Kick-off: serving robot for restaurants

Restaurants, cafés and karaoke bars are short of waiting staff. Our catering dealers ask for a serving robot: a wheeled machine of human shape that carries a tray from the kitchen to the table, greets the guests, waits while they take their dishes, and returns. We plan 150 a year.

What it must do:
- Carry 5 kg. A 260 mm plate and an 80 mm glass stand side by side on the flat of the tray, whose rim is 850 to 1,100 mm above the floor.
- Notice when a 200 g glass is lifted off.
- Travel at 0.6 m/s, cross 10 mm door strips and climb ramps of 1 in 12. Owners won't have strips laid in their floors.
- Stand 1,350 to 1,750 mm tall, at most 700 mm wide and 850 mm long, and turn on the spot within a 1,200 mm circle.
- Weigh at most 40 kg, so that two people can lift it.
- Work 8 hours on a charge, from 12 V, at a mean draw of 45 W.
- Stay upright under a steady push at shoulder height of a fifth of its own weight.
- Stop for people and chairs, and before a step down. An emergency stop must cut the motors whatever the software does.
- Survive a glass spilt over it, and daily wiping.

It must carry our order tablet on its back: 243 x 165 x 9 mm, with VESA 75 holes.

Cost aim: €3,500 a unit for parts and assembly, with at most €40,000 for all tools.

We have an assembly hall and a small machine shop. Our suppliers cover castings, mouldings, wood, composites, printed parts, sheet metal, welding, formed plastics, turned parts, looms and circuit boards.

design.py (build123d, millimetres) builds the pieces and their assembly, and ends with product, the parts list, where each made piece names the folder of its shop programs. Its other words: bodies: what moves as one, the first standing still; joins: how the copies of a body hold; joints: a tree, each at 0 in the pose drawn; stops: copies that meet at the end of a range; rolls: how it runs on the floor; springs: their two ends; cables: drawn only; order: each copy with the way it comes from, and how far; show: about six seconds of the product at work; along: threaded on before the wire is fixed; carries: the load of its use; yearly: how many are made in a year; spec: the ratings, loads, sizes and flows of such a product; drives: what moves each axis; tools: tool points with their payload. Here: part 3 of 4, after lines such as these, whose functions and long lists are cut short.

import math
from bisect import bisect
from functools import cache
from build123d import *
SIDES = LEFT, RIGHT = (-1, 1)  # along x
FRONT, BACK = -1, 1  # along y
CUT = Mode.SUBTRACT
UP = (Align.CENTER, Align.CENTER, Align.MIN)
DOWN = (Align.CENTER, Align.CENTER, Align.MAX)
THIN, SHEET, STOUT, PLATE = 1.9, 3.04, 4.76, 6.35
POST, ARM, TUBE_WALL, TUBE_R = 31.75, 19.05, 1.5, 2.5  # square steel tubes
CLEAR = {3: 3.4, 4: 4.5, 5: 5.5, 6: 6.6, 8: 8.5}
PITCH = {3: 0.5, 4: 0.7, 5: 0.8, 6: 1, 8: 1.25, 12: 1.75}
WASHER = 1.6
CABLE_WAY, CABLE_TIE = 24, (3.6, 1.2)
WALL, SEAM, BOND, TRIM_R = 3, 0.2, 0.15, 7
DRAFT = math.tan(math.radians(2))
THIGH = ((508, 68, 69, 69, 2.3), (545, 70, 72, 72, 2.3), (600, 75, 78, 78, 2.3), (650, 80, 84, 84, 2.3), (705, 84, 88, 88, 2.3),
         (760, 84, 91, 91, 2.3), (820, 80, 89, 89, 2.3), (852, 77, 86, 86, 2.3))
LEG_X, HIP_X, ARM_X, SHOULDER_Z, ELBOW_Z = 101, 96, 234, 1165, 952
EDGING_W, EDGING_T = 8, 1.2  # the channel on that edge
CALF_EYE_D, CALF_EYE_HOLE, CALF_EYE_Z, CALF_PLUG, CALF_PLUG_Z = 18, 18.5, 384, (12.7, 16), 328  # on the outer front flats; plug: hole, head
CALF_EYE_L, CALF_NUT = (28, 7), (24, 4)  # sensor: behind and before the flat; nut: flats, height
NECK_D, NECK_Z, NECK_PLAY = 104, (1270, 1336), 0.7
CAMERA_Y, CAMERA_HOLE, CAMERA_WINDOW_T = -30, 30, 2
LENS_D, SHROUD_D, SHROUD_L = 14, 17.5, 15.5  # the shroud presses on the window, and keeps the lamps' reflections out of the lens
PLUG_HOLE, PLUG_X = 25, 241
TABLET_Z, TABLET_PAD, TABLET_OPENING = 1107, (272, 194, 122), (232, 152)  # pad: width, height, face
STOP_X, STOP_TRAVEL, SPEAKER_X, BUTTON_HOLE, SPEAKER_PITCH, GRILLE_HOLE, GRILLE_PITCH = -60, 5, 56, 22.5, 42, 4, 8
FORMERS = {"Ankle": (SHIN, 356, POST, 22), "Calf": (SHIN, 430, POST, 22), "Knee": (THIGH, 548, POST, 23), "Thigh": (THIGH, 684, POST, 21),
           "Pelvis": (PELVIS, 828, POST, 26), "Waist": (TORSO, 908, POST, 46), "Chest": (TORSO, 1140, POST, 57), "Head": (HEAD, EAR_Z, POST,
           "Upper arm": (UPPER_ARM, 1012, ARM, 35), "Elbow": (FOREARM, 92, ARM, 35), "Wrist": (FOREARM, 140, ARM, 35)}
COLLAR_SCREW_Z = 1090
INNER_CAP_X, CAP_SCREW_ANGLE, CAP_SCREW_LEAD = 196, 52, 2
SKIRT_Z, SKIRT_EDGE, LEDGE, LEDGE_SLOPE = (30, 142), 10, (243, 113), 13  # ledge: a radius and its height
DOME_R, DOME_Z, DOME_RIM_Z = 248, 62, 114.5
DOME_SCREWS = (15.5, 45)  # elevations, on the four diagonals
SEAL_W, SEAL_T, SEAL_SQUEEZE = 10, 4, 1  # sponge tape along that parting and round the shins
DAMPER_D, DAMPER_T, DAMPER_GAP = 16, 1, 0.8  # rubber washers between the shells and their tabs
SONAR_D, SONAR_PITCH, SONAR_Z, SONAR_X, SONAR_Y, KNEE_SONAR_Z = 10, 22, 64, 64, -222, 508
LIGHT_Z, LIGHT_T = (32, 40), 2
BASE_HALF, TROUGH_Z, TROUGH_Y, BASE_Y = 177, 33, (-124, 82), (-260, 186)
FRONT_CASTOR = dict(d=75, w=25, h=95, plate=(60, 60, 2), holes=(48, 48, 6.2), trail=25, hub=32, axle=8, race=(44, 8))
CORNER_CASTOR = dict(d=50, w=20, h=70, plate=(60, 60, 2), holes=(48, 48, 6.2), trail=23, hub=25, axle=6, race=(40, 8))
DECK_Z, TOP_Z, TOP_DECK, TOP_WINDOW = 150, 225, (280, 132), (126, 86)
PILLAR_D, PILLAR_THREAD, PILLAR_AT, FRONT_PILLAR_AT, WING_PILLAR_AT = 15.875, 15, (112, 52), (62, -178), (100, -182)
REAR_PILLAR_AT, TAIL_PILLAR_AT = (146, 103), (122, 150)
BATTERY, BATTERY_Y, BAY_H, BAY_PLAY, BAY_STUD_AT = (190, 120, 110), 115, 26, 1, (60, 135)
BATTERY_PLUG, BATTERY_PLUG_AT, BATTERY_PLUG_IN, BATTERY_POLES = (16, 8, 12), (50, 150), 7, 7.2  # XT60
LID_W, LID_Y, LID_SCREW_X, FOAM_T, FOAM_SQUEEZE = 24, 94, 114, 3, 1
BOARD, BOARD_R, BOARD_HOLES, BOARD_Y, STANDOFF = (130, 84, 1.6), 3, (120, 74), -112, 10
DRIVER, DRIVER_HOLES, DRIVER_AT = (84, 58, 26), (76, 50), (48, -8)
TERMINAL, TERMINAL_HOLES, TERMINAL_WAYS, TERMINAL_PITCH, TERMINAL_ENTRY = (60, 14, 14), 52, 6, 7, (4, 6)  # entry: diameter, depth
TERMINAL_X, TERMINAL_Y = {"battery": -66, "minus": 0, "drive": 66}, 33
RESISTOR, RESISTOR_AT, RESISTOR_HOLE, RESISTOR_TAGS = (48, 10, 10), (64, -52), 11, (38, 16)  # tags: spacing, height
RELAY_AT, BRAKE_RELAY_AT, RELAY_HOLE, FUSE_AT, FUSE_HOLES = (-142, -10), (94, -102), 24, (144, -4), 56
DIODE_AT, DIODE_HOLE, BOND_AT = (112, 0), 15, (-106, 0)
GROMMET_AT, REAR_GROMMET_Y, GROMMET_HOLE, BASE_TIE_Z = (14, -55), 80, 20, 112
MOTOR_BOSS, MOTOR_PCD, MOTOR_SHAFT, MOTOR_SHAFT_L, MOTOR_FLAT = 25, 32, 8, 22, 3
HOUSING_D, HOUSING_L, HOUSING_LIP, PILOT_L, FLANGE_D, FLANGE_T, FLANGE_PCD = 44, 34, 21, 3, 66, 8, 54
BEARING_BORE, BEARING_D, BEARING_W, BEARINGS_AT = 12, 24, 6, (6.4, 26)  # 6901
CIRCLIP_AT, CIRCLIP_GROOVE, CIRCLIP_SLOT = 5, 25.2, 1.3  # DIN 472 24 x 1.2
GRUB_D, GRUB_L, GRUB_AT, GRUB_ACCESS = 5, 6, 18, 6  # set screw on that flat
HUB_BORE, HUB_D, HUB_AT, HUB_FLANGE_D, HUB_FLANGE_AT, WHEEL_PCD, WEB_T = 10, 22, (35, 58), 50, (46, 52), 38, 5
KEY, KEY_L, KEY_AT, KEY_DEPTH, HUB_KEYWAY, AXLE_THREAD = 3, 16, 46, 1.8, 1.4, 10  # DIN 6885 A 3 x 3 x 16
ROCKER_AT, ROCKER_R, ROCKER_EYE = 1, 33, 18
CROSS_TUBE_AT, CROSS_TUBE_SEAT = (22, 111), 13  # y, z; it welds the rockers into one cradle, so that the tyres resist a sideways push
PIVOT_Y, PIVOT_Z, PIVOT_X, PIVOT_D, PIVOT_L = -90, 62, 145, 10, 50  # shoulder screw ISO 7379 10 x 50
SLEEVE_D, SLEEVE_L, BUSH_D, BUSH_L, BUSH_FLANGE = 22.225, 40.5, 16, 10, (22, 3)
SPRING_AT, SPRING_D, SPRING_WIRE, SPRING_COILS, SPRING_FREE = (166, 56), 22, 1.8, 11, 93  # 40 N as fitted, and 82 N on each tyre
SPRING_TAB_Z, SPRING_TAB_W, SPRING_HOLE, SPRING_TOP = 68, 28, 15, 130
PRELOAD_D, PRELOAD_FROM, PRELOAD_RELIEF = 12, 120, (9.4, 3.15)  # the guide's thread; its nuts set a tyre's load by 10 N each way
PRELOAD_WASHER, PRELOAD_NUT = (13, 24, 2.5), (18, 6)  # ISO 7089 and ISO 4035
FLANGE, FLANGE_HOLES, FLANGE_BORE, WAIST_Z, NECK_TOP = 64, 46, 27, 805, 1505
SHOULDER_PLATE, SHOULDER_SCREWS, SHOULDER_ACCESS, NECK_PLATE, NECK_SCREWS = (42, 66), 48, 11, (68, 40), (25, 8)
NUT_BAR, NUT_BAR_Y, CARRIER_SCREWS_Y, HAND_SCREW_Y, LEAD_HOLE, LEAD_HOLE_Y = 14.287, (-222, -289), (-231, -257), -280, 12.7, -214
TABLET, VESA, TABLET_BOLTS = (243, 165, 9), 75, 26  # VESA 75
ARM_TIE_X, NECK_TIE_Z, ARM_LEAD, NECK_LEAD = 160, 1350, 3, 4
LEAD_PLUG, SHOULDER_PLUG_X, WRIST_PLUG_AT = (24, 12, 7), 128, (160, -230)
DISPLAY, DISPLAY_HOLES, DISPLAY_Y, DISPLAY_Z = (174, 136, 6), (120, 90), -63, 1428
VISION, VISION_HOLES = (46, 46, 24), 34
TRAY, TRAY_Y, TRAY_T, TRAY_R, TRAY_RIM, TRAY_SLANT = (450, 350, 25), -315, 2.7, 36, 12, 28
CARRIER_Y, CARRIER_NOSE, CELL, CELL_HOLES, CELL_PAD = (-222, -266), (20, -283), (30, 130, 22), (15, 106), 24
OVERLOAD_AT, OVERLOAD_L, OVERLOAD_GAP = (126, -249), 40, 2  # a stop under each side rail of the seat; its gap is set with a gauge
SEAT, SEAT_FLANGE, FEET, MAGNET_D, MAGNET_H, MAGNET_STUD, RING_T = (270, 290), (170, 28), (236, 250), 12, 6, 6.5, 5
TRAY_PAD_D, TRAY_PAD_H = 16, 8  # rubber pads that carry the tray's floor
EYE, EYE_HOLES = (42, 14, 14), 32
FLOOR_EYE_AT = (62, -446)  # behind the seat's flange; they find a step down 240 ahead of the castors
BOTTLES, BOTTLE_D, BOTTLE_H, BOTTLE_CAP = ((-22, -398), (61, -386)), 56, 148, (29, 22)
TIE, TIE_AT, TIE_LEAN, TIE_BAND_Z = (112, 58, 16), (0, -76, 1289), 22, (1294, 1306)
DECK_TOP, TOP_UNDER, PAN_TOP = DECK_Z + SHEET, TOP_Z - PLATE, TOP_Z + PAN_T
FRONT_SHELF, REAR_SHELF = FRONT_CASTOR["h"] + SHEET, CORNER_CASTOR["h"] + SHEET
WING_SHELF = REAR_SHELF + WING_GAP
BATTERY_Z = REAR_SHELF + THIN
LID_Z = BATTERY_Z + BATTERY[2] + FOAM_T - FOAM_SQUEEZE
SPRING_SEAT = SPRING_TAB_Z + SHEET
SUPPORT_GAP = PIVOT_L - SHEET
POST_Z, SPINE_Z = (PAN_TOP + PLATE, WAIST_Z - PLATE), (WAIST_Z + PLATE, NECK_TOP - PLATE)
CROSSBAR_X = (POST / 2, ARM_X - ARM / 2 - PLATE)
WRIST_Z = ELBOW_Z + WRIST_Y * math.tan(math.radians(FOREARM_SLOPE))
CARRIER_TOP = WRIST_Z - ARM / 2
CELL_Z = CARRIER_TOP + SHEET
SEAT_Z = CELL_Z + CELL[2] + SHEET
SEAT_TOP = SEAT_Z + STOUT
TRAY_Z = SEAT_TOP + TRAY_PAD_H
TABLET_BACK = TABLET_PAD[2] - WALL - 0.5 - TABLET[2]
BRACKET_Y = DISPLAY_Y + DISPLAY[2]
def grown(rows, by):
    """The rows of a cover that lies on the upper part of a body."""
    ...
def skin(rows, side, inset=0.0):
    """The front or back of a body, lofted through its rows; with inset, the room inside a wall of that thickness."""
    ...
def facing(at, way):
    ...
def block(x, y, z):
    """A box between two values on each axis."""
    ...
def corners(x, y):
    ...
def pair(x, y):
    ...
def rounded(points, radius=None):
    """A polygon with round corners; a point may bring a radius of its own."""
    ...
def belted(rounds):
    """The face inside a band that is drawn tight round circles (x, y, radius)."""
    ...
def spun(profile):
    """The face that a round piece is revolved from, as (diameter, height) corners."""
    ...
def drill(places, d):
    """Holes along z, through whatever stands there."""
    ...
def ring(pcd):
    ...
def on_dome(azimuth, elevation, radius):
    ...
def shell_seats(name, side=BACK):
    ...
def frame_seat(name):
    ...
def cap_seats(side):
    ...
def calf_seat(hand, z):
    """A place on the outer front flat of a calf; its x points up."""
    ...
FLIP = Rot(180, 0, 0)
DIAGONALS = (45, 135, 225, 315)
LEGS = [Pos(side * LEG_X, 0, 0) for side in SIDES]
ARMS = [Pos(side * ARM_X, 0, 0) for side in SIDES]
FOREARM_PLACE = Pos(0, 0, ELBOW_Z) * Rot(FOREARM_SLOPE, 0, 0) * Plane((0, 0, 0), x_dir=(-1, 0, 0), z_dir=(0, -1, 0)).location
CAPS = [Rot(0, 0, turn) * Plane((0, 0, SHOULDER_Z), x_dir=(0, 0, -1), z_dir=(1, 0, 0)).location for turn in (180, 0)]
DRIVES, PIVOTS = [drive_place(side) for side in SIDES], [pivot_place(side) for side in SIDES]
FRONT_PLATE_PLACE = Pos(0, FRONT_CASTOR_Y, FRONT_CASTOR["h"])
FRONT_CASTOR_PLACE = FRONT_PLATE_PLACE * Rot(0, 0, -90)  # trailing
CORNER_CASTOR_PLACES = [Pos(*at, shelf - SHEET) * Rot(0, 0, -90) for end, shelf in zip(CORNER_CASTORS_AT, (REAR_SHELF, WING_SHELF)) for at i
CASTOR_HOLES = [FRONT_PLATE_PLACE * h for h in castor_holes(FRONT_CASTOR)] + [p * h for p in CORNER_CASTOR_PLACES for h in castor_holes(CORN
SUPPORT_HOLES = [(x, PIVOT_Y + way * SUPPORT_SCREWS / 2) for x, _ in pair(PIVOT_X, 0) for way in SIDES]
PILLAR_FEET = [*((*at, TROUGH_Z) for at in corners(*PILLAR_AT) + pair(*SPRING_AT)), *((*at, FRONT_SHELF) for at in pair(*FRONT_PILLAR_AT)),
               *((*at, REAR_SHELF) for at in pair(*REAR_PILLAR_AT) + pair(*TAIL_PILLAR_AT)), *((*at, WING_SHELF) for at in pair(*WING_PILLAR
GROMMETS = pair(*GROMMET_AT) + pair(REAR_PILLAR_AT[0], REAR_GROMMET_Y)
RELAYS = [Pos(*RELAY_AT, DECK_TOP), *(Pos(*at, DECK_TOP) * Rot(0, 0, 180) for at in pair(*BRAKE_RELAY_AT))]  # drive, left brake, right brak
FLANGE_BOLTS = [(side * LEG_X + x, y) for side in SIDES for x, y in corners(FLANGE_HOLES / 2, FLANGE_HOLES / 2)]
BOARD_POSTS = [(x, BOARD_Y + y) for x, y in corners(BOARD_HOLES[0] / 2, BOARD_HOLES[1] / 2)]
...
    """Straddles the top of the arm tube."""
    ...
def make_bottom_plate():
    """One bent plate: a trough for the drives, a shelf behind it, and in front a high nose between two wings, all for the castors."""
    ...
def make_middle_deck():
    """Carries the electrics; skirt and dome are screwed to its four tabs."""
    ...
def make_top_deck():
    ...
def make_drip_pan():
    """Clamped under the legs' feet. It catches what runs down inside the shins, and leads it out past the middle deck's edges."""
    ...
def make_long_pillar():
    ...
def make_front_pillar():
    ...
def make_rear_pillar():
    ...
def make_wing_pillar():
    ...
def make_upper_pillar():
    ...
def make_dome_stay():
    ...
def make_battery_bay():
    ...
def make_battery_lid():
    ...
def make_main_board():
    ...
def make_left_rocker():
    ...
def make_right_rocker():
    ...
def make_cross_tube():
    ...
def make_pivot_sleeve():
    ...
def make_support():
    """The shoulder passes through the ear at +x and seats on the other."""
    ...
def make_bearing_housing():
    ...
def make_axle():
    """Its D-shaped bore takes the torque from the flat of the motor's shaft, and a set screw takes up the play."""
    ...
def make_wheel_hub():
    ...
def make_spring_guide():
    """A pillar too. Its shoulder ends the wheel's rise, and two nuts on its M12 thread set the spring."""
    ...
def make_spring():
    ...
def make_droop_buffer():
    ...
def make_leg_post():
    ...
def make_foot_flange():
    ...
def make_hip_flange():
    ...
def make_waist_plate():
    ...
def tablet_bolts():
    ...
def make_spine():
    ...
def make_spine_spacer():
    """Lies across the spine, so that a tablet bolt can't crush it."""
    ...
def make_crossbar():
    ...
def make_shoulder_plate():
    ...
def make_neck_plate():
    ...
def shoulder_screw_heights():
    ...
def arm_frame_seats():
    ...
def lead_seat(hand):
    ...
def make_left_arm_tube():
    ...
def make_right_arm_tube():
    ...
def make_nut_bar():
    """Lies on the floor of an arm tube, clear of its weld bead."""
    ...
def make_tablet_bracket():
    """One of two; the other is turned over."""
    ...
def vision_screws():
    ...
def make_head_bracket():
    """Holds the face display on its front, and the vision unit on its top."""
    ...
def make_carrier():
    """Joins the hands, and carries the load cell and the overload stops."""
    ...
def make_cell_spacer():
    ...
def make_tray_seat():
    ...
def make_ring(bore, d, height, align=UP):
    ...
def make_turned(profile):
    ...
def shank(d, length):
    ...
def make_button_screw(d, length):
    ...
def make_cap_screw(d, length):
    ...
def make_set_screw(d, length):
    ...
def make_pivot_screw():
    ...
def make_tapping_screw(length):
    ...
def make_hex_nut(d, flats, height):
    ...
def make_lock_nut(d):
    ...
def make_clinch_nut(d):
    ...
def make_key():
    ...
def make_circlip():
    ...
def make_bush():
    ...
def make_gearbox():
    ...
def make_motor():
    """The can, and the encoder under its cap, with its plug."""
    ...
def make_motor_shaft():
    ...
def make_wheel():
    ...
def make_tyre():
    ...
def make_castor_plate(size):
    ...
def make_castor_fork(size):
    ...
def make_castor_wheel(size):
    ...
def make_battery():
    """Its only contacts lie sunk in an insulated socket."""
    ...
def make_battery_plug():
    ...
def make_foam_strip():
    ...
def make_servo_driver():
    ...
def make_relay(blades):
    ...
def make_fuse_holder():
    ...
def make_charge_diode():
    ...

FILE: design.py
def terminal_ways():
    return [TERMINAL_PITCH * (k - (TERMINAL_WAYS - 1) / 2) for k in range(TERMINAL_WAYS)]


def make_terminal_bar():
    """Its spring clamps are joined inside an insulating body, and each takes one wire from above."""
    with BuildPart() as bar:
        Box(*TERMINAL[:2], 3, align=UP)
        Box(TERMINAL_WAYS * TERMINAL_PITCH, *TERMINAL[1:], align=UP)
        with Locations(*((x, 0, TERMINAL[2]) for x in terminal_ways())):
            Cylinder(TERMINAL_ENTRY[0] / 2, TERMINAL_ENTRY[1], align=DOWN, mode=CUT)
        add(drill(pair(TERMINAL_HOLES / 2, 0), CLEAR[4]), mode=CUT)
    return bar.part


def make_brake_resistor():
    with BuildPart() as resistor:
        Box(*RESISTOR, align=UP)
        add(block((-6, 6), (0, -RESISTOR_HOLE - 5), (0, 1)))
        with Locations(*pair(RESISTOR_TAGS[0] / 2, 0)):
            Box(0.8, 6.3, RESISTOR_TAGS[1], align=UP)
        add(drill([(0, -RESISTOR_HOLE)], CLEAR[4]), mode=CUT)
    return resistor.part


def make_grommet(size, panel):
    hole, bore, catch = size - 0.1, size - 2, -panel - 0.3
    return make_turned([(bore, 1.6), (size + 4, 1.6), (size + 4, 0), (hole, 0), (hole, catch), (hole + 1, catch - 0.4), (hole - 0.9, catch - 5), (bore, catch - 5)])


def make_cable_tie(leads, size=POST, radius=TUBE_R):
    """Drawn tight round a post or a pillar, and round the leads (x, y, diameter) that lie on it."""
    width, thickness = CABLE_TIE
    core = set(corners(size / 2 - radius, size / 2 - radius))
    with BuildPart() as tie:
        for grow, mode in ((thickness, Mode.ADD), (0, CUT)):
            rounds = [(x, y, radius + grow) for x, y in core] + [(x, y, d / 2 + 0.1 + grow) for x, y, d in leads]
            extrude(belted(rounds), width / 2, both=True, mode=mode)
        add(block((-3, 3), (-size / 2 - 0.1, -size / 2 - 5), (-3, 3)))  # head
    return tie.part


def make_lead_bush():
    """Slit along one side, so that it goes round a lead whose plug has passed the hole."""
    hole, catch, bore = LEAD_HOLE - 0.1, -TUBE_WALL - 0.1, LEAD_HOLE - 3
    with BuildPart() as bush:
        revolve(spun([(bore, 1), (LEAD_HOLE + 2, 1), (LEAD_HOLE + 2, 0), (hole, 0), (hole, catch), (hole + 0.9, catch - 0.1), (hole - 1, catch - 1.6), (bore, catch - 1.6)]), Axis.Z)
        add(block((0, LEAD_HOLE), (-0.2, 0.2), (-5, 5)), mode=CUT)
    return bush.part


def make_lead_plug():
    """Plug and socket, mated, in their holder."""
    length, width, height = LEAD_PLUG
    with BuildPart() as plug:
        Box(length, width - 2, height, align=UP)
        Box(length - 8, width, 3, align=UP)
        with Locations((0, 0, height)):
            Box(10, 4, 1.5, align=UP)  # latch
    return plug.part


def make_dome_seal():
    """Stuck inside a half of the dome, and standing out past its edge: it presses on the shins and on the other half's seal."""
    inside, proud = DOME_R - WALL - BOND, SEAL_SQUEEZE / 2
    with BuildPart() as seal:
        with Locations((0, 0, DOME_Z)):
            Sphere(inside)
            Sphere(inside - SEAL_T, mode=CUT)
        with BuildSketch(Plane.XY.offset(SKIRT_Z[1] + 1)):
            with Locations((0, proud)):
                Rectangle(2 * DOME_R, SEAL_W, align=(Align.CENTER, Align.MAX))
            for gap, mode in ((SEAL_W - SEAL_SQUEEZE, Mode.ADD), (-SEAL_SQUEEZE, CUT)):
                for hand in SIDES:
                    add(ankle_notch(hand, FRONT, gap), mode=mode)
            with Locations((0, proud)):
                Rectangle(2 * DOME_R, DOME_R, align=(Align.CENTER, Align.MIN), mode=CUT)
        extrude(amount=DOME_R, mode=Mode.INTERSECT)
    return seal.part


@cache
def make_thigh_edging(hand):
    """A channel over the cut top edge of a thigh's front; turned round, it fits the other thigh's back."""
    with BuildPart() as groove:
        add(skin(grown(THIGH, BOND), FRONT))
        add(skin(THIGH, FRONT, WALL + BOND), mode=CUT)
        extrude(Plane.XZ * thigh_trim(hand, BOND), 200, both=True, mode=CUT)
    with BuildPart() as edging:
        extrude(Plane.XZ.offset(SEAM) * thigh_trim(hand, EDGING_T - EDGING_W), 200, dir=(0, -1, 0))
        extrude(Plane.XZ * thigh_trim(hand, EDGING_T), 300, both=True, mode=CUT)
        add(skin(grown(THIGH, EDGING_T), FRONT), mode=Mode.INTERSECT)
        add(skin(THIGH, FRONT, WALL + EDGING_T), mode=CUT)
        add(groove.part, mode=CUT)
    return edging.part


def make_sonar():
    """Two transducers on a small board; their faces lie on z = 0."""
    with BuildPart() as sonar:
        with Locations((0, 0, -8)):
            Box(SONAR_PITCH + 16, 16, 1.6, align=DOWN)
        with Locations(*SONAR_EYES):
            Cylinder(SONAR_D / 2, 8, align=DOWN)
        with Locations((0, 0, -9.6)):
            Box(10, 5, 6, align=DOWN)  # plug
    return sonar.part


def make_calf_sensor():
    """A threaded barrel with two lenses; the shell's face lies on z = 0."""
    behind, before = CALF_EYE_L
    with BuildPart() as sensor:
        revolve(spun([(0, -behind), (CALF_EYE_D, -behind), (CALF_EYE_D, before - 0.5), (CALF_EYE_D - 1, before), (0, before)]), Axis.Z)
        with Locations(*((x, y, before) for x, y in pair(4, 0))):
            Cylinder(3, 2, mode=CUT)
    return sensor.part


def make_light_strip():
    """Runs round the inside of the skirt's lower edge."""
    with BuildPart() as strip:
        for inset, mode in ((WALL + BOND, Mode.ADD), (WALL + BOND + LIGHT_T, CUT)):
            with BuildSketch(Plane.XY.offset(LIGHT_Z[0])):
                add(rounded(PLAN))
                offset(amount=DRAFT * (SKIRT_Z[0] - LIGHT_Z[0]) - inset)
            extrude(amount=LIGHT_Z[1] - LIGHT_Z[0], taper=math.degrees(math.atan(DRAFT)), mode=mode)
        add(block((-10, 10), (0, 400), (0, 100)), mode=CUT)
    return strip.part


def make_breaker():
    with BuildPart() as breaker:
        revolve(spun([(0, -WALL), (12, -WALL), (12, 7), (7, 7), (7, 13), (0, 13)]), Axis.Z)
        add(block((-14, 14), (-7, 7), (-WALL, -WALL - 30)))
    return breaker.part


def make_charge_socket():
    with BuildPart() as socket:
        revolve(spun([(0, -WALL - 13.5), (14, -WALL - 13.5), (14, -WALL - 8.5), (20, -WALL - 8.5), (20, -WALL - 2.5), (24, -WALL - 2.5), (24, -WALL), (20, -WALL),
                      (20, 13 - WALL), (17, 13 - WALL), (17, 0), (0, 0)]), Axis.Z)
        with PolarLocations(5.5, 3):
            Cylinder(1.25, 7, align=UP)
    return socket.part


def make_socket_cap():
    mouth = 13 - WALL
    return make_turned([(20.6, 3), (24, 3), (24, mouth + 1), (22, mouth + 2), (0, mouth + 2), (0, mouth), (19.8, mouth), (19.8, 4)])


def make_stop_body():
    return make_turned([(0, -24), (19, -24), (19, -13), (22, -13), (22, 0), (29.5, 0), (29.5, 11), (18, 11), (18, 0), (0, 0)])


def make_stop_head():
    return make_turned([(0, STOP_TRAVEL), (17.8, STOP_TRAVEL), (17.8, 20), (30, 20), (40, 26), (40, 33), (34, 37.5), (20, 39), (0, 39)])


def make_stop_contacts():
    with BuildPart() as contacts:
        add(block((-14, 14), (-19, 19), (-14, -26)))
        add(block((-5, 5), (-19, 19), (-26, -47)))
        with Locations((0, 0, -14)):
            Cylinder(9.5, 10, align=DOWN, mode=CUT)
    return contacts.part


def make_power_button():
    return make_turned([(0, -36), (18, -36), (18, -22), (22, -22), (22, 0), (25, 0), (24, 2), (19, 2), (19, 1.2), (16, 1.2), (16, 2), (0, 2)])


def make_speaker():
    """Its flange lies on z = 0, its basket and magnet behind."""
    with BuildPart() as speaker:
        with BuildSketch():
            RectangleRounded(52, 52, 5)
            with GridLocations(SPEAKER_PITCH, SPEAKER_PITCH, 2, 2):
                Circle(CLEAR[3] / 2, mode=CUT)
        extrude(amount=-1)
        revolve(spun([(0, -1), (47, -1), (30, -19), (40, -19), (40, -33), (0, -33)]), Axis.Z)
        revolve(spun([(0, 0), (43, 0), (16, -9), (0, -6)]), Axis.Z, mode=CUT)  # cone
    return speaker.part


def make_screen(size, holes, d, depth):
    """A flat panel with four tapped holes in its back, which lies on z = 0."""
    with BuildPart() as screen:
        with BuildSketch():
            RectangleRounded(*size[:2], 6)
        extrude(amount=size[2])
        with GridLocations(*holes, 2, 2):
            Cylinder(d / 2, depth, align=UP, mode=CUT)
    return screen.part


def make_vision_unit():
    with BuildPart() as unit:
        Box(*VISION, align=UP)
        fillet(unit.edges().filter_by(Axis.Z), 4)
        with Locations((0, 0, VISION[2])):
            Cylinder(LENS_D / 2, 10, align=UP)  # lens
            with PolarLocations(11.5, 8):
                Cylinder(2.5, 6, align=UP)  # infrared lamps
        with Locations(*((x, y - CAMERA_Y) for x, y in vision_screws())):
            Cylinder(1.5, 6, align=UP, mode=CUT)
    return unit.part


def make_load_cell():
    with BuildPart() as cell:
        Box(*CELL, align=UP)
        with BuildSketch(Plane.YZ), Locations((0, CELL[2] / 2)):
            SlotOverall(44, 7)
            with Locations(*pair(16, 0)):
                Circle(8.5)
        extrude(amount=CELL[0], both=True, mode=CUT)
        add(drill(corners(CELL_HOLES[0] / 2, CELL_HOLES[1] / 2), 6), mode=CUT)
    return cell.part


def make_tray_magnet():
    return make_turned([*shank(4, MAGNET_STUD), (MAGNET_D, 0), (MAGNET_D, MAGNET_H - 1), (MAGNET_D - 2, MAGNET_H), (0, MAGNET_H)])


def make_tray_pad():
    with BuildPart() as pad:
        Cone(TRAY_PAD_D / 2, 6.2, TRAY_PAD_H, align=UP)
        fillet(pad.edges().group_by(Axis.Z)[-1], 2.4)
    return pad.part


def make_eye():
    """Infrared distance sensor; its back lies on z = 0."""
    with BuildPart() as eye:
        Box(EYE[0], EYE[2], EYE[1], align=UP)
        with Locations(*((x, y, EYE[1]) for x, y in pair(9, 0))):
            Cylinder(4.5, 3)
        with Locations(*pair(EYE_HOLES / 2, 0)):
            Cylinder(1.5, 7, align=UP, mode=CUT)
    return eye.part


def make_hole_plug(hole=PLUG_HOLE, head=30):
    return make_turned([(0, 1.6), (head / 2, 1.4), (head, 0.6), (head, 0), (hole - 0.1, 0), (hole - 0.1, -WALL - 0.3), (hole + 1, -WALL - 0.8), (hole - 1.5, -9.5),
                        (hole - 2.6, -9.5), (hole - 2.6, 0), (0, 0)])


def make_bow_tie():
    """Two gathered wings and their knot, on a band round the neck."""
    width, height, depth = TIE
    frame = Pos(TIE_AT) * Rot(-TIE_LEAN, 0, 0)
    with BuildPart() as tie:
        for side in SIDES:
            for x, high, deep in ((4, 16, 9), (16, 30, 13), (32, height - 8, depth), (width / 2 - 8, height, depth - 2), (width / 2, height - 22, 6)):
                with BuildSketch(Plane(frame * Plane.YZ.offset(side * x).location)):
                    Ellipse(deep / 2, high / 2)
            loft()
        with BuildSketch(Plane(frame * Plane.YZ.location)):
            Ellipse(depth / 2 + 2, 13)
        extrude(amount=9, both=True)
        add(Pos(0, 0, TIE_BAND_Z[0]) * make_ring(NECK_D, NECK_D + 2, TIE_BAND_Z[1] - TIE_BAND_Z[0]))
        add(block((-6, 6), (-NECK_D / 2 - 0.5, TIE_AT[1] + 2), (TIE_BAND_Z[0] - 1, TIE_BAND_Z[0] + 5)))
    return tie.part


def make_bottle():
    neck = BOTTLE_CAP[0] - 4
    with BuildPart() as bottle:
        with BuildSketch(Plane.XZ):
            add(rounded([(0, 0, 0), (BOTTLE_D / 2, 0, 5), (BOTTLE_D / 2, 96, 18), (neck / 2, 110, 6), (neck / 2, BOTTLE_H - 2, 0), (0, BOTTLE_H - 2, 0)]))
        revolve(axis=Axis.Z)
    return bottle.part


def make_bottle_cap():
    d, height = BOTTLE_CAP
    return make_turned([(0, 0), (d - 3, 0), (d, -1.5), (d, -height), (d - 4, -height), (d - 4, -2), (0, -2)])


# ---------------------------------------------------------------- Where the copies stand

def each(outer, inner):
    return [a * b for a in outer for b in inner]


def above(points, z):
    """Screws that go down, or parts that stand, on a face at that height."""
    return [Pos(*tuple(at)[:2], z) for at in points]


def below(points, z):
    return [place * FLIP for place in above(points, z)]


def lifted(*heights):
    return [Pos(0, 0, z) for z in heights]


def upright(at, side):
    """A place on an upright face that looks to the front or the back; its y points up."""
    return Plane(at, x_dir=(-side, 0, 0), z_dir=(0, side, 0)).location


def on_pillar(angle, d):
    """Where a lead of that diameter lies against a pillar."""
    at = Vector(0, (PILLAR_D + d) / 2 + 0.1).rotate(Axis.Z, angle)
    return at.X, at.Y, d


HALF_TURN = Rot(0, 0, 180)
FOREARMS = each(ARMS, [FOREARM_PLACE])
CASTOR_BOLTS = [(hole.position, hole.position.Z + SHEET) for hole in CASTOR_HOLES]
CALF_EYES = [at * calf_seat(side, CALF_EYE_Z) for at, side in zip(LEGS, SIDES)]
HAND_PLACES = each(ARMS, lifted(WRIST_Z))
TRAY_PLACE = Pos(0, TRAY_Y, TRAY_Z)
BOARD_Z = DECK_Z + STANDOFF
DOME_TABS = [on_dome(a, e, r) for e, r in zip(DOME_SCREWS, (TAB_R, STAY_TAB_R)) for a in DIAGONALS]
ARM_LEADS = [(-(POST + ARM_LEAD) / 2 - 0.1, 0, ARM_LEAD)]  # on top of a crossbar
NECK_LEADS = [(side * 7, (POST + NECK_LEAD) / 2 + 0.1, NECK_LEAD) for side in SIDES]  # behind the spine
BASE_LEADS = [on_pillar(-21, 3.5), on_pillar(0, 3), on_pillar(21, 3.5)]  # on a rear pillar

AT = {
    "Castor nut": [Pos(at.X, at.Y, z) for at, z in CASTOR_BOLTS],
    "Castor screw, thread lock": [Pos(at.X, at.Y, at.Z - CORNER_CASTOR["plate"][2]) * FLIP for at, _ in CASTOR_BOLTS],
    "Support": [place * Rot(0, 0, turn) for place, turn in zip(above(pair(PIVOT_X, PIVOT_Y), TROUGH_Z), (180, 0))],
    "Support nut": above(SUPPORT_HOLES, TROUGH_Z + SHEET),
    "Support screw, thread lock": below(SUPPORT_HOLES, TROUGH_Z - SHEET),
    "Pivot bush": each(PIVOTS, [turn * Pos(0, 0, SLEEVE_L / 2) for turn in (Pos(), FLIP)]),
    "Pivot screw": each(PIVOTS, lifted(-SUPPORT_GAP / 2)),
    "Pivot nut": each(PIVOTS, below([(0, 0)], -SUPPORT_GAP / 2 - SHEET)),
    "Bearing": each(DRIVES, lifted(*BEARINGS_AT)),
    "Circlip": each(DRIVES, lifted(CIRCLIP_AT + 0.05)),

    "Housing screw, thread lock": each(DRIVES, each(ring(FLANGE_PCD), below([(0, 0)], ROCKER_AT))),
    "Motor screw, thread lock": each(DRIVES, each(ring(MOTOR_PCD), lifted(HOUSING_L))),
    "Axle set screw, thread lock": each(DRIVES, [Plane((MOTOR_FLAT + GRUB_L, 0, GRUB_AT), x_dir=(0, 0, 1), z_dir=(1, 0, 0)).location]),
    "Hub washer": each(DRIVES, lifted(HUB_AT[1])),
    "Hub screw, thread lock": each(DRIVES, lifted(HUB_AT[1] + 1.2)),
    "Wheel screw, thread lock": each(DRIVES, each(ring(WHEEL_PCD), lifted(HUB_FLANGE_AT[1] + WEB_T))),
    "Spring guide": above(pair(*SPRING_AT), TROUGH_Z),
    "Preload washer": above(pair(*SPRING_AT), SPRING_TOP),
    "Preload nut": each(above(pair(*SPRING_AT), SPRING_TOP + PRELOAD_WASHER[2]), lifted(0, PRELOAD_NUT[1])),
    "Pillar foot screw, thread lock": [Pos(x, y, z - SHEET) * FLIP for x, y, z in PILLAR_FEET],
    "Pillar top screw, thread lock": above(PILLAR_FEET[4:], DECK_TOP),
    "Bay stud": below(pair(*BAY_STUD_AT), BATTERY_Z),
    "Bay nut": below(pair(*BAY_STUD_AT), REAR_SHELF - SHEET),
    "Deck nut": below(DECK_SCREWS, DECK_Z),
    "Deck screw, thread lock": [Pos(x, y, DECK_TOP + thick) for x, y, thick in DECK_SCREWS],
    "Terminal bar": above([(x, TERMINAL_Y) for x in TERMINAL_X.values()], DECK_TOP),
    "Brake resistor": above(pair(*RESISTOR_AT), DECK_TOP),
    "Grommet": above(GROMMETS, DECK_TOP),
    "Base lead tie": each(above(pair(*REAR_PILLAR_AT), BASE_TIE_Z), [HALF_TURN]),
    "Board screw": above(BOARD_POSTS, BOARD_Z + BOARD[2]),
    "Dome nut": each(DOME_TABS[:4], below([(0, 0)], -SHEET)) + each(DOME_TABS[4:], below([(0, 0)], -THIN)),
    "Dome damper": DOME_TABS,
    "Dome screw, nylon patch": DOME_SEATS,
    "Top deck nut": below(FLANGE_BOLTS, TOP_UNDER),
    "Tie screw, thread lock": above(corners(*PILLAR_AT), PAN_TOP + WASHER),
    "Foot screw, thread lock": above(FLANGE_BOLTS, POST_Z[0]),
    "Hip screw, thread lock": above(FLANGE_BOLTS, SPINE_Z[0]),
    "Post grommet": below(pair(LEG_X, 0), TOP_UNDER) + above(pair(LEG_X, 0), SPINE_Z[0]),
    "Range sensor": SONARS + each(LEGS, [KNEE_SONAR]),
    "Calf sensor": CALF_EYES,
    "Calf sensor nut": each(CALF_EYES, below([(0, 0)], -WALL) + lifted(0.1)),
    "Calf plug": [at * calf_seat(side, CALF_PLUG_Z) for at, side in zip(LEGS, SIDES)],
    "Leg former screw": each(LEGS, [frame_seat(name) for name in ("Ankle", "Calf", "Knee", "Thigh")]),
    "Leg shell screw": each(LEGS, [at for name in ("Ankle", "Calf", "Knee", "Thigh") for at in shell_seats(name)]),
    "Spine former screw": [frame_seat(name) for name in ("Pelvis", "Waist", "Chest", "Head")],
    "Body shell screw": [at for name in ("Pelvis", "Waist", "Chest") for at in shell_seats(name)],
    "Head shell screw": shell_seats("Head", FRONT) + shell_seats("Head"),
    "Crossbar screw": each(CAPS, [cap_frame_seat(INNER_CAP_X)]),
    "Cap former screw": each(CAPS, [cap_frame_seat(ARM_X)]),
    "Lead bush": [at * lead_seat(side) for at, side in zip(ARMS, SIDES)],
    "Lead plug": above(pair(SHOULDER_PLUG_X, 0), SHOULDER_Z + POST / 2) + above(pair(*WRIST_PLUG_AT), CARRIER_TOP),
    "Cap screw": each(CAPS, cap_seats(FRONT) + cap_seats(BACK)),
    "Hole plug": each(CAPS, [plug_seat(FRONT), plug_seat(BACK)]),
    "Arm former screw": each(ARMS, arm_frame_seats()),
    "Arm shell screw": each(ARMS, each([FOREARM_PLACE], shell_seats("Elbow") + shell_seats("Wrist")) + shell_seats("Upper arm") + collar_seats()),
    "Shoulder screw, thread lock": [facing((side * (ARM_X - ARM / 2 + TUBE_WALL), 0, z), (side, 0, 0)) for side in SIDES for z in shoulder_screw_heights()],
    "Carrier screw, thread lock": below([(side * ARM_X, y) for side in SIDES for y in (*CARRIER_SCREWS_Y, HAND_SCREW_Y)], CARRIER_TOP - PLATE),
    "Cell spacer": [Pos(0, y, z) for y, z in zip(CELL_ENDS, (CARRIER_TOP, SEAT_Z - SHEET))],
    "Cell screw, thread lock": below(pair(CELL_HOLES[0] / 2, CELL_ENDS[0]), CARRIER_TOP - PLATE) + above(pair(CELL_HOLES[0] / 2, CELL_ENDS[1]), SEAT_TOP),
    "Overload stop": below(pair(*OVERLOAD_AT), SEAT_Z - OVERLOAD_GAP - OVERLOAD_L),
    "Overload stop nut": below(pair(*OVERLOAD_AT), CARRIER_TOP - PLATE),
    "Tray magnet": above(FOOT_PLACES, SEAT_TOP),
    "Tray pad": above(PAD_PLACES, SEAT_TOP),
    "Eye screw": [upright((x, SEAT_FRONT + STOUT, z), BACK) for x, z in pair(EYE_HOLES / 2, EYE_Z)],
    "Floor sensor": below(pair(*FLOOR_EYE_AT), SEAT_Z),
    "Floor sensor screw": above(FLOOR_EYE_SCREWS, SEAT_TOP),
    "Tablet screw": [upright((x, TABLET_BACK - THIN, z), FRONT) for x, z in VESA_HOLES],
    "Spine spacer": [facing((-POST / 2, 0, z), (1, 0, 0)) for z in tablet_bolts()],
    "Tablet bolt": [facing((POST / 2 + THIN, 0, z), (1, 0, 0)) for z in tablet_bolts()],
    "Tablet nut": [facing((-POST / 2 - THIN, 0, z), (-1, 0, 0)) for z in tablet_bolts()],
    "Speaker screw": SPEAKER_HOLES,
    "Speaker nut": each(SPEAKER_HOLES, below([(0, 0)], -WALL - 1)),
    "Neck screw, thread lock": above(pair(*NECK_SCREWS), NECK_TOP + THIN),
    "Display screw": [upright((x, BRACKET_Y + THIN, z), BACK) for x, z in DISPLAY_SCREWS],
    "Vision screw": below(vision_screws(), NECK_TOP),
}

if __name__ == "__main__":
    assembly = Compound(children=[
        Pos() * make_bottom_plate(),  # Bottom plate-1
        *[at * make_clinch_nut(6) for at in AT["Castor nut"]],  # Castor nut
        FRONT_PLATE_PLACE * make_castor_plate(FRONT_CASTOR),  # Front castor plate-1
        FRONT_CASTOR_PLACE * make_castor_fork(FRONT_CASTOR),  # Front castor fork-1
        FRONT_CASTOR_PLACE * make_castor_wheel(FRONT_CASTOR),  # Front castor wheel-1
        *[at * make_castor_plate(CORNER_CASTOR) for at in CORNER_CASTOR_PLACES],  # Corner castor plate
        *[at * make_castor_fork(CORNER_CASTOR) for at in CORNER_CASTOR_PLACES],  # Corner castor fork
        *[at * make_castor_wheel(CORNER_CASTOR) for at in CORNER_CASTOR_PLACES],  # Corner castor wheel
        *[at * make_button_screw(6, 12) for at in AT["Castor screw, thread lock"]],  # Castor screw, thread lock
        *[at * make_support() for at in AT["Support"]],  # Support
        *[at * make_clinch_nut(6) for at in AT["Support nut"]],  # Support nut
        *[at * make_button_screw(6, 10) for at in AT["Support screw, thread lock"]],  # Support screw, thread lock
        Pos() * make_left_rocker(),  # Left rocker-1
        Pos() * make_right_rocker(),  # Right rocker-1
        Plane((0, *CROSS_TUBE_AT), x_dir=(0, 1, 0), z_dir=(1, 0, 0)).location * make_cross_tube(),  # Cross tube-1
        *[at * make_pivot_sleeve() for at in PIVOTS],  # Pivot sleeve
        *[at * make_bush() for at in AT["Pivot bush"]],  # Pivot bush
        *[at * make_pivot_screw() for at in AT["Pivot screw"]],  # Pivot screw
        *[at * make_lock_nut(8) for at in AT["Pivot nut"]],  # Pivot nut
        *[at * make_bearing_housing() for at in DRIVES],  # Bearing housing
        *[at * make_axle() for at in DRIVES],  # Axle
        *[at * make_ring(BEARING_BORE, 15.8, BEARING_W) for at in AT["Bearing"]],  # Bearing inner ring
        *[at * make_ring(16.4, BEARING_D, BEARING_W) for at in AT["Bearing"]],  # Bearing outer ring
        *[at * make_circlip() for at in AT["Circlip"]],  # Circlip
        *[at * make_button_screw(5, 10) for at in AT["Housing screw, thread lock"]],  # Housing screw, thread lock
        *[at * make_gearbox() for at in DRIVES],  # Gearbox
        *[at * make_motor() for at in DRIVES],  # Drive motor
        *[at * make_motor_shaft() for at in DRIVES],  # Motor shaft
        *[at * make_cap_screw(4, 40) for at in AT["Motor screw, thread lock"]],  # Motor screw, thread lock
        *[at * make_set_screw(GRUB_D, GRUB_L) for at in AT["Axle set screw, thread lock"]],  # Axle set screw, thread lock
        *[at * make_key() for at in each(DRIVES, [Plane((HUB_BORE / 2 - KEY_DEPTH, 0, KEY_AT), (0, 0, 1), (1, 0, 0)).location])],  # Key
        *[at * make_wheel_hub() for at in DRIVES],  # Wheel hub
        *[at * make_ring(4.3, 16, 1.2) for at in AT["Hub washer"]],  # Hub washer
        *[at * make_button_screw(4, 10) for at in AT["Hub screw, thread lock"]],  # Hub screw, thread lock
        *[at * make_wheel() for at in DRIVES],  # Wheel
        *[at * make_tyre() for at in DRIVES],  # Tyre
        *[at * make_button_screw(5, 10) for at in AT["Wheel screw, thread lock"]],  # Wheel screw, thread lock
        *[at * make_droop_buffer() for at in AT["Spring guide"]],  # Droop buffer
        *[at * make_spring_guide() for at in AT["Spring guide"]],  # Spring guide
        *[at * make_spring() for at in above(pair(*SPRING_AT), SPRING_SEAT)],  # Spring
        *[at * make_ring(*PRELOAD_WASHER) for at in AT["Preload washer"]],  # Preload washer
        *[at * make_hex_nut(PRELOAD_D, *PRELOAD_NUT) for at in AT["Preload nut"]],  # Preload nut
        *[at * make_long_pillar() for at in above(corners(*PILLAR_AT), TROUGH_Z)],  # Long pillar
        *[at * make_front_pillar() for at in above(pair(*FRONT_PILLAR_AT), FRONT_SHELF)],  # Front pillar
        *[at * make_rear_pillar() for at in above(pair(*REAR_PILLAR_AT) + pair(*TAIL_PILLAR_AT), REAR_SHELF)],  # Rear pillar
        *[at * make_wing_pillar() for at in above(pair(*WING_PILLAR_AT), WING_SHELF)],  # Wing pillar
        *[at * make_cable_tie(BASE_LEADS, PILLAR_D, PILLAR_D / 2) for at in AT["Base lead tie"]],  # Base lead tie
        *[at * make_button_screw(6, 16) for at in AT["Pillar foot screw, thread lock"]],  # Pillar foot screw, thread lock
        Pos(0, BATTERY_Y, REAR_SHELF) * make_battery_bay(),  # Battery bay-1
        *[at * make_turned([(0, 0), (4, 0), (4, 9.5), (3.1, 10), (0, 10)]) for at in AT["Bay stud"]],  # Bay stud
        *[at * make_lock_nut(4) for at in AT["Bay nut"]],  # Bay nut
        Pos(0, BATTERY_Y, BATTERY_Z) * make_battery(),  # Battery-1
        Pos(*BATTERY_PLUG_AT, BATTERY_Z + BATTERY[2]) * make_battery_plug(),  # Battery plug-1
        Pos(0, LID_Y, 0) * make_battery_lid(),  # Battery lid-1
        Pos(0, LID_Y, LID_Z) * make_foam_strip(),  # Foam strip-1
        Pos() * make_middle_deck(),  # Middle deck-1
        *[at * make_button_screw(6, 16) for at in AT["Pillar top screw, thread lock"]],  # Pillar top screw, thread lock
        *[at * make_clinch_nut(4) for at in AT["Deck nut"]],  # Deck nut
        *[at * make_grommet(GROMMET_HOLE, SHEET) for at in AT["Grommet"]],  # Grommet
        *[at * make_ring(3, 4.2, STANDOFF) for at in above(BOARD_POSTS, DECK_Z)],  # Standoff
        Pos(0, BOARD_Y, BOARD_Z) * make_main_board(),  # Main board-1
        *[at * make_button_screw(3, 6) for at in AT["Board screw"]],  # Board screw
        *[at * make_servo_driver() for at in above(pair(*DRIVER_AT), DECK_TOP)],  # Servo driver
        RELAYS[0] * make_relay(4),  # Drive relay-1
        *[at * make_relay(5) for at in RELAYS[1:]],  # Brake relay
        *[at * make_brake_resistor() for at in AT["Brake resistor"]],  # Brake resistor
        *[at * make_terminal_bar() for at in AT["Terminal bar"]],  # Terminal bar
        Pos(*DIODE_AT, DECK_TOP) * make_charge_diode(),  # Charge diode-1
        Pos(*FUSE_AT, DECK_TOP) * make_fuse_holder(),  # Fuse holder-1
        *[Rot(0, 0, angle) * make_dome_stay() for angle in DIAGONALS],  # Dome stay
        *[at * make_clinch_nut(5) for at in AT["Dome nut"]],  # Dome nut
        *[at * make_ring(CLEAR[5], DAMPER_D, DAMPER_T) for at in AT["Dome damper"]],  # Dome damper
        *[at * make_button_screw(4, 10) for at in AT["Deck screw, thread lock"]],  # Deck screw, thread lock
        *[at * make_upper_pillar() for at in above(corners(*PILLAR_AT), DECK_TOP)],  # Upper pillar
        Pos() * make_top_deck(),  # Top deck-1
        *[at * make_clinch_nut(6) for at in AT["Top deck nut"]],  # Top deck nut
        Pos() * make_drip_pan(),  # Drip pan-1
        *[at * make_ring(6.4, 12, WASHER) for at in above(corners(*PILLAR_AT), PAN_TOP)],  # Tie washer
        *[at * make_cap_screw(6, 90) for at in AT["Tie screw, thread lock"]],  # Tie screw, thread lock
        Pos() * make_skirt(),  # Skirt-1
        *[at * make_sonar() for at in AT["Range sensor"]],  # Range sensor
        Pos() * make_light_strip(),  # Light strip-1
        SOCKET_PLACE * make_charge_socket(),  # Charge socket-1
        SOCKET_PLACE * make_hex_nut(20, 23, 2),  # Socket nut-1
        SOCKET_PLACE * make_socket_cap(),  # Socket cap-1
        BREAKER_PLACE * make_breaker(),  # Circuit breaker-1
        BREAKER_PLACE * make_hex_nut(12, 15, 3),  # Breaker nut-1
        Pos() * make_dome(),  # Dome-1
        Pos() * make_battery_cover(),  # Battery cover-1
        *[at * make_dome_seal() for at in (Pos(), HALF_TURN)],  # Dome seal
        *[at * make_button_screw(5, 12) for at in AT["Dome screw, nylon patch"]],  # Dome screw, nylon patch
        *[at * make_leg_post() for at in LEGS],  # Leg post
        *[at * make_foot_flange() for at in each(LEGS, lifted(PAN_TOP))],  # Foot flange
        *[at * make_hip_flange() for at in each(LEGS, lifted(POST_Z[1]))],  # Hip flange
        *[at * make_button_screw(6, 20) for at in AT["Foot screw, thread lock"]],  # Foot screw, thread lock
        Pos(0, 0, WAIST_Z) * make_waist_plate(),  # Waist plate-1
        *[at * make_button_screw(6, 16) for at in AT["Hip screw, thread lock"]],  # Hip screw, thread lock
        *[at * make_grommet(CABLE_WAY, PLATE) for at in AT["Post grommet"]],  # Post grommet
        Pos() * make_spine(),  # Spine-1
        *[at * make_crossbar() for at in CAPS],  # Crossbar
        *[at * make_shoulder_plate() for at in each(CAPS, lifted(CROSSBAR_X[1]))],  # Shoulder plate
        Pos(0, 0, SPINE_Z[1]) * make_neck_plate(),  # Neck plate-1
        *[at * make_cable_tie(ARM_LEADS) for at in each(CAPS, lifted(ARM_TIE_X))],  # Arm lead tie
        Pos(0, 0, NECK_TIE_Z) * make_cable_tie(NECK_LEADS),  # Neck lead tie-1
        *[at * make_lead_plug() for at in AT["Lead plug"]],  # Lead plug
        LEGS[0] * make_left_shin_front(),  # Left shin front-1
        LEGS[0] * make_left_shin_back(),  # Left shin back-1
        LEGS[1] * make_right_shin_front(),  # Right shin front-1
        LEGS[1] * make_right_shin_back(),  # Right shin back-1
        *[at * make_knee_cover() for at in LEGS],  # Knee cover
        *[at * make_calf_sensor() for at in AT["Calf sensor"]],  # Calf sensor
        *[at * make_hex_nut(CALF_EYE_D, *CALF_NUT) for at in AT["Calf sensor nut"]],  # Calf sensor nut
        *[at * make_hole_plug(*CALF_PLUG) for at in AT["Calf plug"]],  # Calf plug
        LEGS[0] * make_left_thigh_front(),  # Left thigh front-1
        LEGS[0] * make_left_thigh_back(),  # Left thigh back-1
        LEGS[1] * make_right_thigh_front(),  # Right thigh front-1
        LEGS[1] * make_right_thigh_back(),  # Right thigh back-1
        *[at * make_thigh_edging(LEFT) for at in (LEGS[0], LEGS[1] * HALF_TURN)],  # Thigh edging A
        *[at * make_thigh_edging(RIGHT) for at in (LEGS[0] * HALF_TURN, LEGS[1])],  # Thigh edging B
        *[at * make_ankle_former() for at in LEGS],  # Ankle former
        *[at * make_calf_former() for at in LEGS],  # Calf former
        *[at * make_knee_former() for at in LEGS],  # Knee former
        *[at * make_thigh_former() for at in LEGS],  # Thigh former
        *[at * make_tapping_screw(13) for at in AT["Leg former screw"]],  # Leg former screw
        *[at * make_tapping_screw(13) for at in AT["Leg shell screw"]],  # Leg shell screw
        Pos() * make_pelvis_front(),  # Pelvis front-1
        Pos() * make_pelvis_back(),  # Pelvis back-1
        Pos() * make_pelvis_former(),  # Pelvis former-1
        Pos() * make_chest(),  # Chest-1
        Pos() * make_back(),  # Back-1
        Pos() * make_waist_former(),  # Waist former-1
        Pos() * make_chest_former(),  # Chest former-1
        *[at * make_tapping_screw(13) for at in AT["Spine former screw"]],  # Spine former screw
        *[at * make_tapping_screw(13) for at in AT["Body shell screw"]],  # Body shell screw
        *[Pos(0, 0, TABLET_Z) * Rot(0, turn, 0) * make_tablet_bracket() for turn in (180, 0)],  # Tablet bracket
        upright((0, TABLET_BACK, TABLET_Z), BACK) * make_screen(TABLET, (VESA, VESA), 4, 7),  # Tablet-1
        *[at * make_button_screw(4, 8) for at in AT["Tablet screw"]],  # Tablet screw
        *[at * make_spine_spacer() for at in AT["Spine spacer"]],  # Spine spacer
        *[at * make_cap_screw(5, 45) for at in AT["Tablet bolt"]],  # Tablet bolt
        *[at * make_lock_nut(5) for at in AT["Tablet nut"]],  # Tablet nut
        STOP_PLACE * make_stop_body(),  # Emergency stop body-1
        STOP_PLACE * make_stop_head(),  # Emergency stop head-1
        STOP_PLACE * Pos(0, 0, -WALL - 6) * make_ring(22, 29, 6),  # Emergency stop nut-1
        STOP_PLACE * make_stop_contacts(),  # Emergency stop contacts-1
        BUTTON_PLACE * make_power_button(),  # Power button-1
        BUTTON_PLACE * Pos(0, 0, -WALL - 3) * make_hex_nut(22, 25, 3),  # Power button nut-1
        SPEAKER_PLACE * Pos(0, 0, -WALL) * make_speaker(),  # Speaker-1
        *[at * make_button_screw(3, 10) for at in AT["Speaker screw"]],  # Speaker screw
        *[at * make_lock_nut(3) for at in AT["Speaker nut"]],  # Speaker nut
        Pos() * make_neck(),  # Neck-1
        Pos() * make_bow_tie(),  # Bow tie-1
        Pos() * make_head_former(),  # Head former-1
        Pos() * make_head_bracket(),  # Head bracket-1
        *[at * make_button_screw(6, 10) for at in AT["Neck screw, thread lock"]],  # Neck screw, thread lock
        upright((0, BRACKET_Y, DISPLAY_Z), FRONT) * make_screen(DISPLAY, DISPLAY_HOLES, 3, 5),  # Face display-1
        *[at * make_button_screw(3, 6) for at in AT["Display screw"]],  # Display screw
        Pos(0, CAMERA_Y, NECK_TOP + THIN) * make_vision_unit(),  # Vision unit-1
        *[at * make_button_screw(3, 6) for at in AT["Vision screw"]],  # Vision screw
        Pos() * make_head_front(),  # Head front-1
        Pos() * make_head_back(),  # Head back-1
        Pos() * make_face_window(),  # Face window-1
        Pos() * make_brow_cover(),  # Brow cover-1
        Pos(0, CAMERA_Y, NECK_TOP + THIN + VISION[2]) * make_ring(LENS_D - 0.2, SHROUD_D, SHROUD_L),  # Lens shroud-1
        CAMERA_PLACE * Pos(0, 0, -1) * make_camera_window(),  # Camera window-1
        *[at * make_tapping_screw(13) for at in AT["Head shell screw"]],  # Head shell screw
        Pos() * make_left_ear_cap(),  # Left ear cap-1
        Pos() * make_right_ear_cap(),  # Right ear cap-1
        ARMS[0] * make_left_arm_tube(),  # Left arm tube-1
        ARMS[1] * make_right_arm_tube(),  # Right arm tube-1
        *[at * make_lead_bush() for at in AT["Lead bush"]],  # Lead bush
        *[at * make_nut_bar() for at in each(ARMS, lifted(CARRIER_TOP + TUBE_WALL + NUT_BAR / 2))],  # Nut bar
        *[at * make_button_screw(6, 8) for at in AT["Shoulder screw, thread lock"]],  # Shoulder screw, thread lock
        *[at * make_forearm_top() for at in FOREARMS],  # Forearm top
        *[at * make_forearm_bottom() for at in FOREARMS],  # Forearm bottom
        *[at * make_elbow_former() for at in FOREARMS],  # Elbow former
        *[at * make_wrist_former() for at in FOREARMS],  # Wrist former
        *[at * make_upper_arm_front() for at in ARMS],  # Upper arm front
        *[at * make_upper_arm_back() for at in ARMS],  # Upper arm back
        *[at * make_upper_arm_former() for at in each(ARMS, lifted(0, COLLAR_SCREW_Z - FORMERS["Upper arm"][1]))],  # Upper arm former
        *[at * make_arm_collar() for at in ARMS],  # Arm collar
        *[at * make_tapping_screw(32) for at in AT["Arm former screw"]],  # Arm former screw
        *[at * make_tapping_screw(13) for at in AT["Arm shell screw"]],  # Arm shell screw
        *[at * make_inner_cap_former() for at in CAPS],  # Inner cap former
        *[at * make_outer_cap_former() for at in CAPS],  # Outer cap former
        *[at * make_tapping_screw(13) for at in AT["Crossbar screw"]],  # Crossbar screw
        *[at * make_tapping_screw(45) for at in AT["Cap former screw"]],  # Cap former screw
        *[at * make_shoulder_cap_a() for at in CAPS],  # Shoulder cap A
        *[at * make_shoulder_cap_b() for at in CAPS],  # Shoulder cap B
        *[at * make_tapping_screw(13) for at in AT["Cap screw"]],  # Cap screw
        *[at * make_hole_plug() for at in AT["Hole plug"]],  # Hole plug
        HAND_PLACES[0] * make_left_hand(),  # Left hand-1
        HAND_PLACES[1] * make_right_hand(),  # Right hand-1
        Pos(0, 0, CARRIER_TOP) * make_carrier(),  # Carrier-1
        *[at * make_button_screw(5, 20) for at in AT["Carrier screw, thread lock"]],  # Carrier screw, thread lock
        *[at * make_cell_spacer() for at in AT["Cell spacer"]],  # Cell spacer
        Pos(0, TRAY_Y, CELL_Z) * make_load_cell(),  # Load cell-1
        *[at * make_button_screw(6, 20) for at in AT["Cell screw, thread lock"]],  # Cell screw, thread lock
        Pos() * make_tray_seat(),  # Tray seat-1
        *[at * make_tray_magnet() for at in AT["Tray magnet"]],  # Tray magnet
        *[at * make_tray_pad() for at in AT["Tray pad"]],  # Tray pad
        *[at * make_set_screw(6, OVERLOAD_L) for at in AT["Overload stop"]],  # Overload stop
        *[at * make_hex_nut(6, 10, 5.2) for at in AT["Overload stop nut"]],  # Overload stop nut
        upright((0, SEAT_FRONT, EYE_Z), FRONT) * make_eye(),  # Obstacle sensor-1
        *[at * make_button_screw(3, 10) for at in AT["Eye screw"]],  # Eye screw
        *[at * make_eye() for at in AT["Floor sensor"]],  # Floor sensor
        *[at * make_button_screw(3, 10) for at in AT["Floor sensor screw"]],  # Floor sensor screw
        TRAY_PLACE * make_tray(),  # Tray-1
        *[at * make_tray_ring() for at in above(FOOT_PLACES, TRAY_Z)],  # Tray ring
        *[at * make_tray_disc() for at in above(FOOT_PLACES, SEAT_TOP + MAGNET_H + THIN)],  # Tray disc
        *[at * make_bottle() for at in above(BOTTLES, TRAY_Z + TRAY_T)],  # Bottle
        *[at * make_bottle_cap() for at in above(BOTTLES, TRAY_Z + TRAY_T + BOTTLE_H)],  # Bottle cap
    ])


# ---------------------------------------------------------------- The product

WHITE, GREEN, BLACK = "#f1f1ec paint", "#15803a paint", "black paint"
STEEL, ALUMINIUM, BAR = "mild steel S235", "aluminium 5052-H32", "aluminium 6061-T6"
TO_RIGHT, TO_LEFT, TO_BACK, TO_FRONT, UPWARD, DOWNWARD = [1, 0, 0], [-1, 0, 0], [0, 1, 0], [0, -1, 0], [0, 0, 1], [0, 0, -1]
HANDS = (("Left", 1, LEFT), ("Right", 2, RIGHT))
LID_SCREWS = [k for k, (_, y, _) in enumerate(DECK_SCREWS, 1) if y == LID_Y]
GEAR_MOTOR = "planetary gear motor 42 mm, 12 V, 110 rpm, 2.7 N m, 40 W, encoder"
DRIVE_WHEEL = "drive wheel 150 x 35, aluminium centre, polyurethane tread"
STOP_BUTTON = "latching mushroom emergency stop switch, 22 mm hole, 40 mm head, NC contact 10 A"

PUSH_BUTTON = "latching push switch with 12 V light ring, 22 mm hole, 5 A"
GX_SOCKET = "keyed charging socket GX20, 3 poles, 10 A"
BREAKER = "thermal circuit breaker 15 A, 32 V DC, push to reset, M12 panel bush"
CALF_SENSOR = "photoelectric obstacle sensor M18 x 1 with two nuts, 5 V 25 mA, 0.03 to 0.8 m, NPN output"
CASTORS = {"Front": ("low swivel castor, top plate 60 x 60, 95 high, 75 x 25 polyurethane, 60 kg", (90, 140, 87), "#8a2a1c plastic"),
           "Corner": ("swivel castor, top plate 60 x 60, 50 x 20 rubber, 40 kg", (86, 93, 33), "grey rubber")}
STANDARD = {
    "ISO7380 M3x6": ("Board screw", "Display screw", "Vision screw"), "ISO7380 M3x10": ("Eye screw", "Floor sensor screw", "Speaker screw"),
    "ISO7380 M4x8": ("Tablet screw",), "ISO7380 M4x10": ("Deck screw, thread lock", "Hub screw, thread lock"), "ISO7380 M5x10": ("Housing screw, thread lock", "Wheel screw, thread lock"),
    "ISO7380 M5x20": ("Carrier screw, thread lock",), "ISO7380 M6x10": ("Support screw, thread lock", "Neck screw, thread lock"), "ISO7380 M6x12": ("Castor screw, thread lock",),
    "ISO7380 M6x16": ("Pillar foot screw, thread lock", "Pillar top screw, thread lock", "Hip screw, thread lock"),
    "ISO7380 M6x20": ("Cell screw, thread lock", "Foot screw, thread lock"),
    "ISO4762 M4x40": ("Motor screw, thread lock",), "ISO4762 M5x45": ("Tablet bolt",), "ISO7380 M6x8": ("Shoulder screw, thread lock",), "ISO4762 M6x90": ("Tie screw, thread lock",),
    "ISO4026 M5x6": ("Axle set screw, thread lock",), "ISO7089 M12": ("Preload washer",), "ISO4035 M12": ("Preload nut",),
    "ISO4026 M6x40": ("Overload stop",), "ISO7089 M6": ("Tie washer",), "ISO10511 M3": ("Speaker nut",), "ISO10511 M4": ("Bay nut",),
    "ISO7040 M5": ("Tablet nut",), "ISO4032 M6": ("Overload stop nut",), "ISO7040 M8": ("Pivot nut",), "CLINCH M4": ("Deck nut",), "CLINCH M5": ("Dome nut",),
    "CLINCH M6": ("Castor nut", "Support nut", "Top deck nut"), "STUD M4x10": ("Bay stud",), "STANDOFF M3x10": ("Standoff",),
    "TAPPING 3.5x13": ("Leg shell screw", "Body shell screw", "Head shell screw", "Arm shell screw", "Cap screw", "Leg former screw", "Spine former screw", "Crossbar screw"),
    "TAPPING 3.5x32": ("Arm former screw",), "TAPPING 3.5x45": ("Cap former screw",), "BEARING 6901": ("Bearing inner ring", "Bearing outer ring")}


def made(material, finish, *names):
    return {name: {"folder": name.lower().replace(" ", "_"), "material": material, "finish": finish} for name in names}


def bought(name, material, finish, grams, **more):
    return {"bought": name, "material": material, "finish": finish, "grams": grams, **more}


def threads(d, start, end, points=((0, 0),), male=False, pitch=None):
    return [{"male": male, "d": d, "pitch": pitch or PITCH[d], "from": [*tuple(at)[:2], start], "to": [*tuple(at)[:2], end]} for at in points]


def copies(name, *numbers):
    return [f"{name}-{k}" for k in numbers or range(1, len(AT[name]) + 1)]


def share(k, count):
    """The numbers of the left (1) or right (2) side's copies, where each side has so many."""
    return range((k - 1) * count + 1, k * count + 1)


def knee_sensor(k):
    return f"Range sensor-{len(SONARS) + k}"


def thigh_edgings(k):
    return [(half, f"Thigh edging {kind}-{k}") for half, kind in zip(("front", "back"), "AB" if k == 1 else "BA")]


def put(names, way=None, travel=60):
    return {"put": [names] if isinstance(names, str) else names, **({"from": list(way), "travel": travel} if way else {})}


def axis(place):
    return [round(v, 4) for v in Plane(place).z_dir]


def fitted(name, *numbers, travel=25):
    """Screws, nuts and plugs, each along its own axis."""
    return [put(f"{name}-{k}", axis(AT[name][k - 1]), travel) for k in numbers or range(1, len(AT[name]) + 1)]


def group(name, steps, way, travel):
    return [{"group": name, "steps": steps}, put(f"@{name}", way, travel)]


def housing_steps(hand, k, side):
    out, inward = [side, 0, 0], [-side, 0, 0]
    first, second = share(k, 2)
    axle = [put(f"Axle-{k}"), put([f"Bearing inner ring-{first}", f"Bearing outer ring-{first}"], inward, 20),
            put([f"Bearing inner ring-{second}", f"Bearing outer ring-{second}"], out, 40)]
    housing = [put(f"Bearing housing-{k}"), *group(f"{hand} axle", axle, inward, 70), put(f"Circlip-{k}", inward, 15)]
    return [*fitted("Pivot bush", first, second), *group(f"{hand} housing", housing, out, 20), *fitted("Housing screw, thread lock", *share(k, 4))]


def drive_steps(k, side):
    out = [side, 0, 0]
    return [{"put": [f"Gearbox-{k}", f"Drive motor-{k}", f"Motor shaft-{k}"], "path": [[-side * (MOTOR_SHAFT_L + 1), 0, 0], [0, 0, -70]]},
            *fitted("Motor screw, thread lock", *share(k, 4), travel=45), *fitted("Axle set screw, thread lock", k), put(f"Key-{k}", UPWARD, 10), put(f"Wheel hub-{k}", out, 30),
            *fitted("Hub washer", k), *fitted("Hub screw, thread lock", k), put([f"Wheel-{k}", f"Tyre-{k}"], out, 40), *fitted("Wheel screw, thread lock", *share(k, 4))]


def cradle_steps():
    cradle = [put("Cross tube-1"), *(put(name, [side, 0, 0], 30) for hand, k, side in HANDS for name in (f"{hand} rocker-1", f"Pivot sleeve-{k}")),
              *(step for hand in HANDS for step in housing_steps(*hand)), *(step for _, k, side in HANDS for step in drive_steps(k, side))]
    return [put(copies("Droop buffer", 1, 2), UPWARD), *group("cradle", cradle, UPWARD, 120), *fitted("Pivot screw", travel=70), *fitted("Pivot nut", travel=15)]


def leg_steps(hand, k):
    shin = [put(f"{hand} shin front-1"), put([f"Ankle former-{k}", f"Calf former-{k}"], TO_BACK, 160), put(f"Knee cover-{k}", TO_FRONT, 30), put(knee_sensor(k), TO_BACK, 30),
            *fitted("Calf sensor", k, travel=35), *fitted("Calf sensor nut", *share(k, 2), travel=28), *fitted("Calf plug", k, travel=15)]
    front, back = ([put(f"{hand} thigh {half}-1"), put(edging, UPWARD, 14)] for half, edging in thigh_edgings(k))
    thigh = [*front, put([f"Knee former-{k}", f"Thigh former-{k}"], TO_BACK, 180)]
    formers, shells = share(k, 4), share(k, 8)
    return [*group(f"{hand} shin", shin, TO_FRONT, 260), *fitted("Leg former screw", *formers[:2], travel=50), put(f"{hand} shin back-1", TO_BACK, 260),
            *fitted("Leg shell screw", *shells[:4]), *group(f"{hand} thigh", thigh, TO_FRONT, 220), *fitted("Leg former screw", *formers[2:], travel=50),
            *group(f"{hand} thigh back", back, TO_BACK, 220), *fitted("Leg shell screw", *shells[4:])]
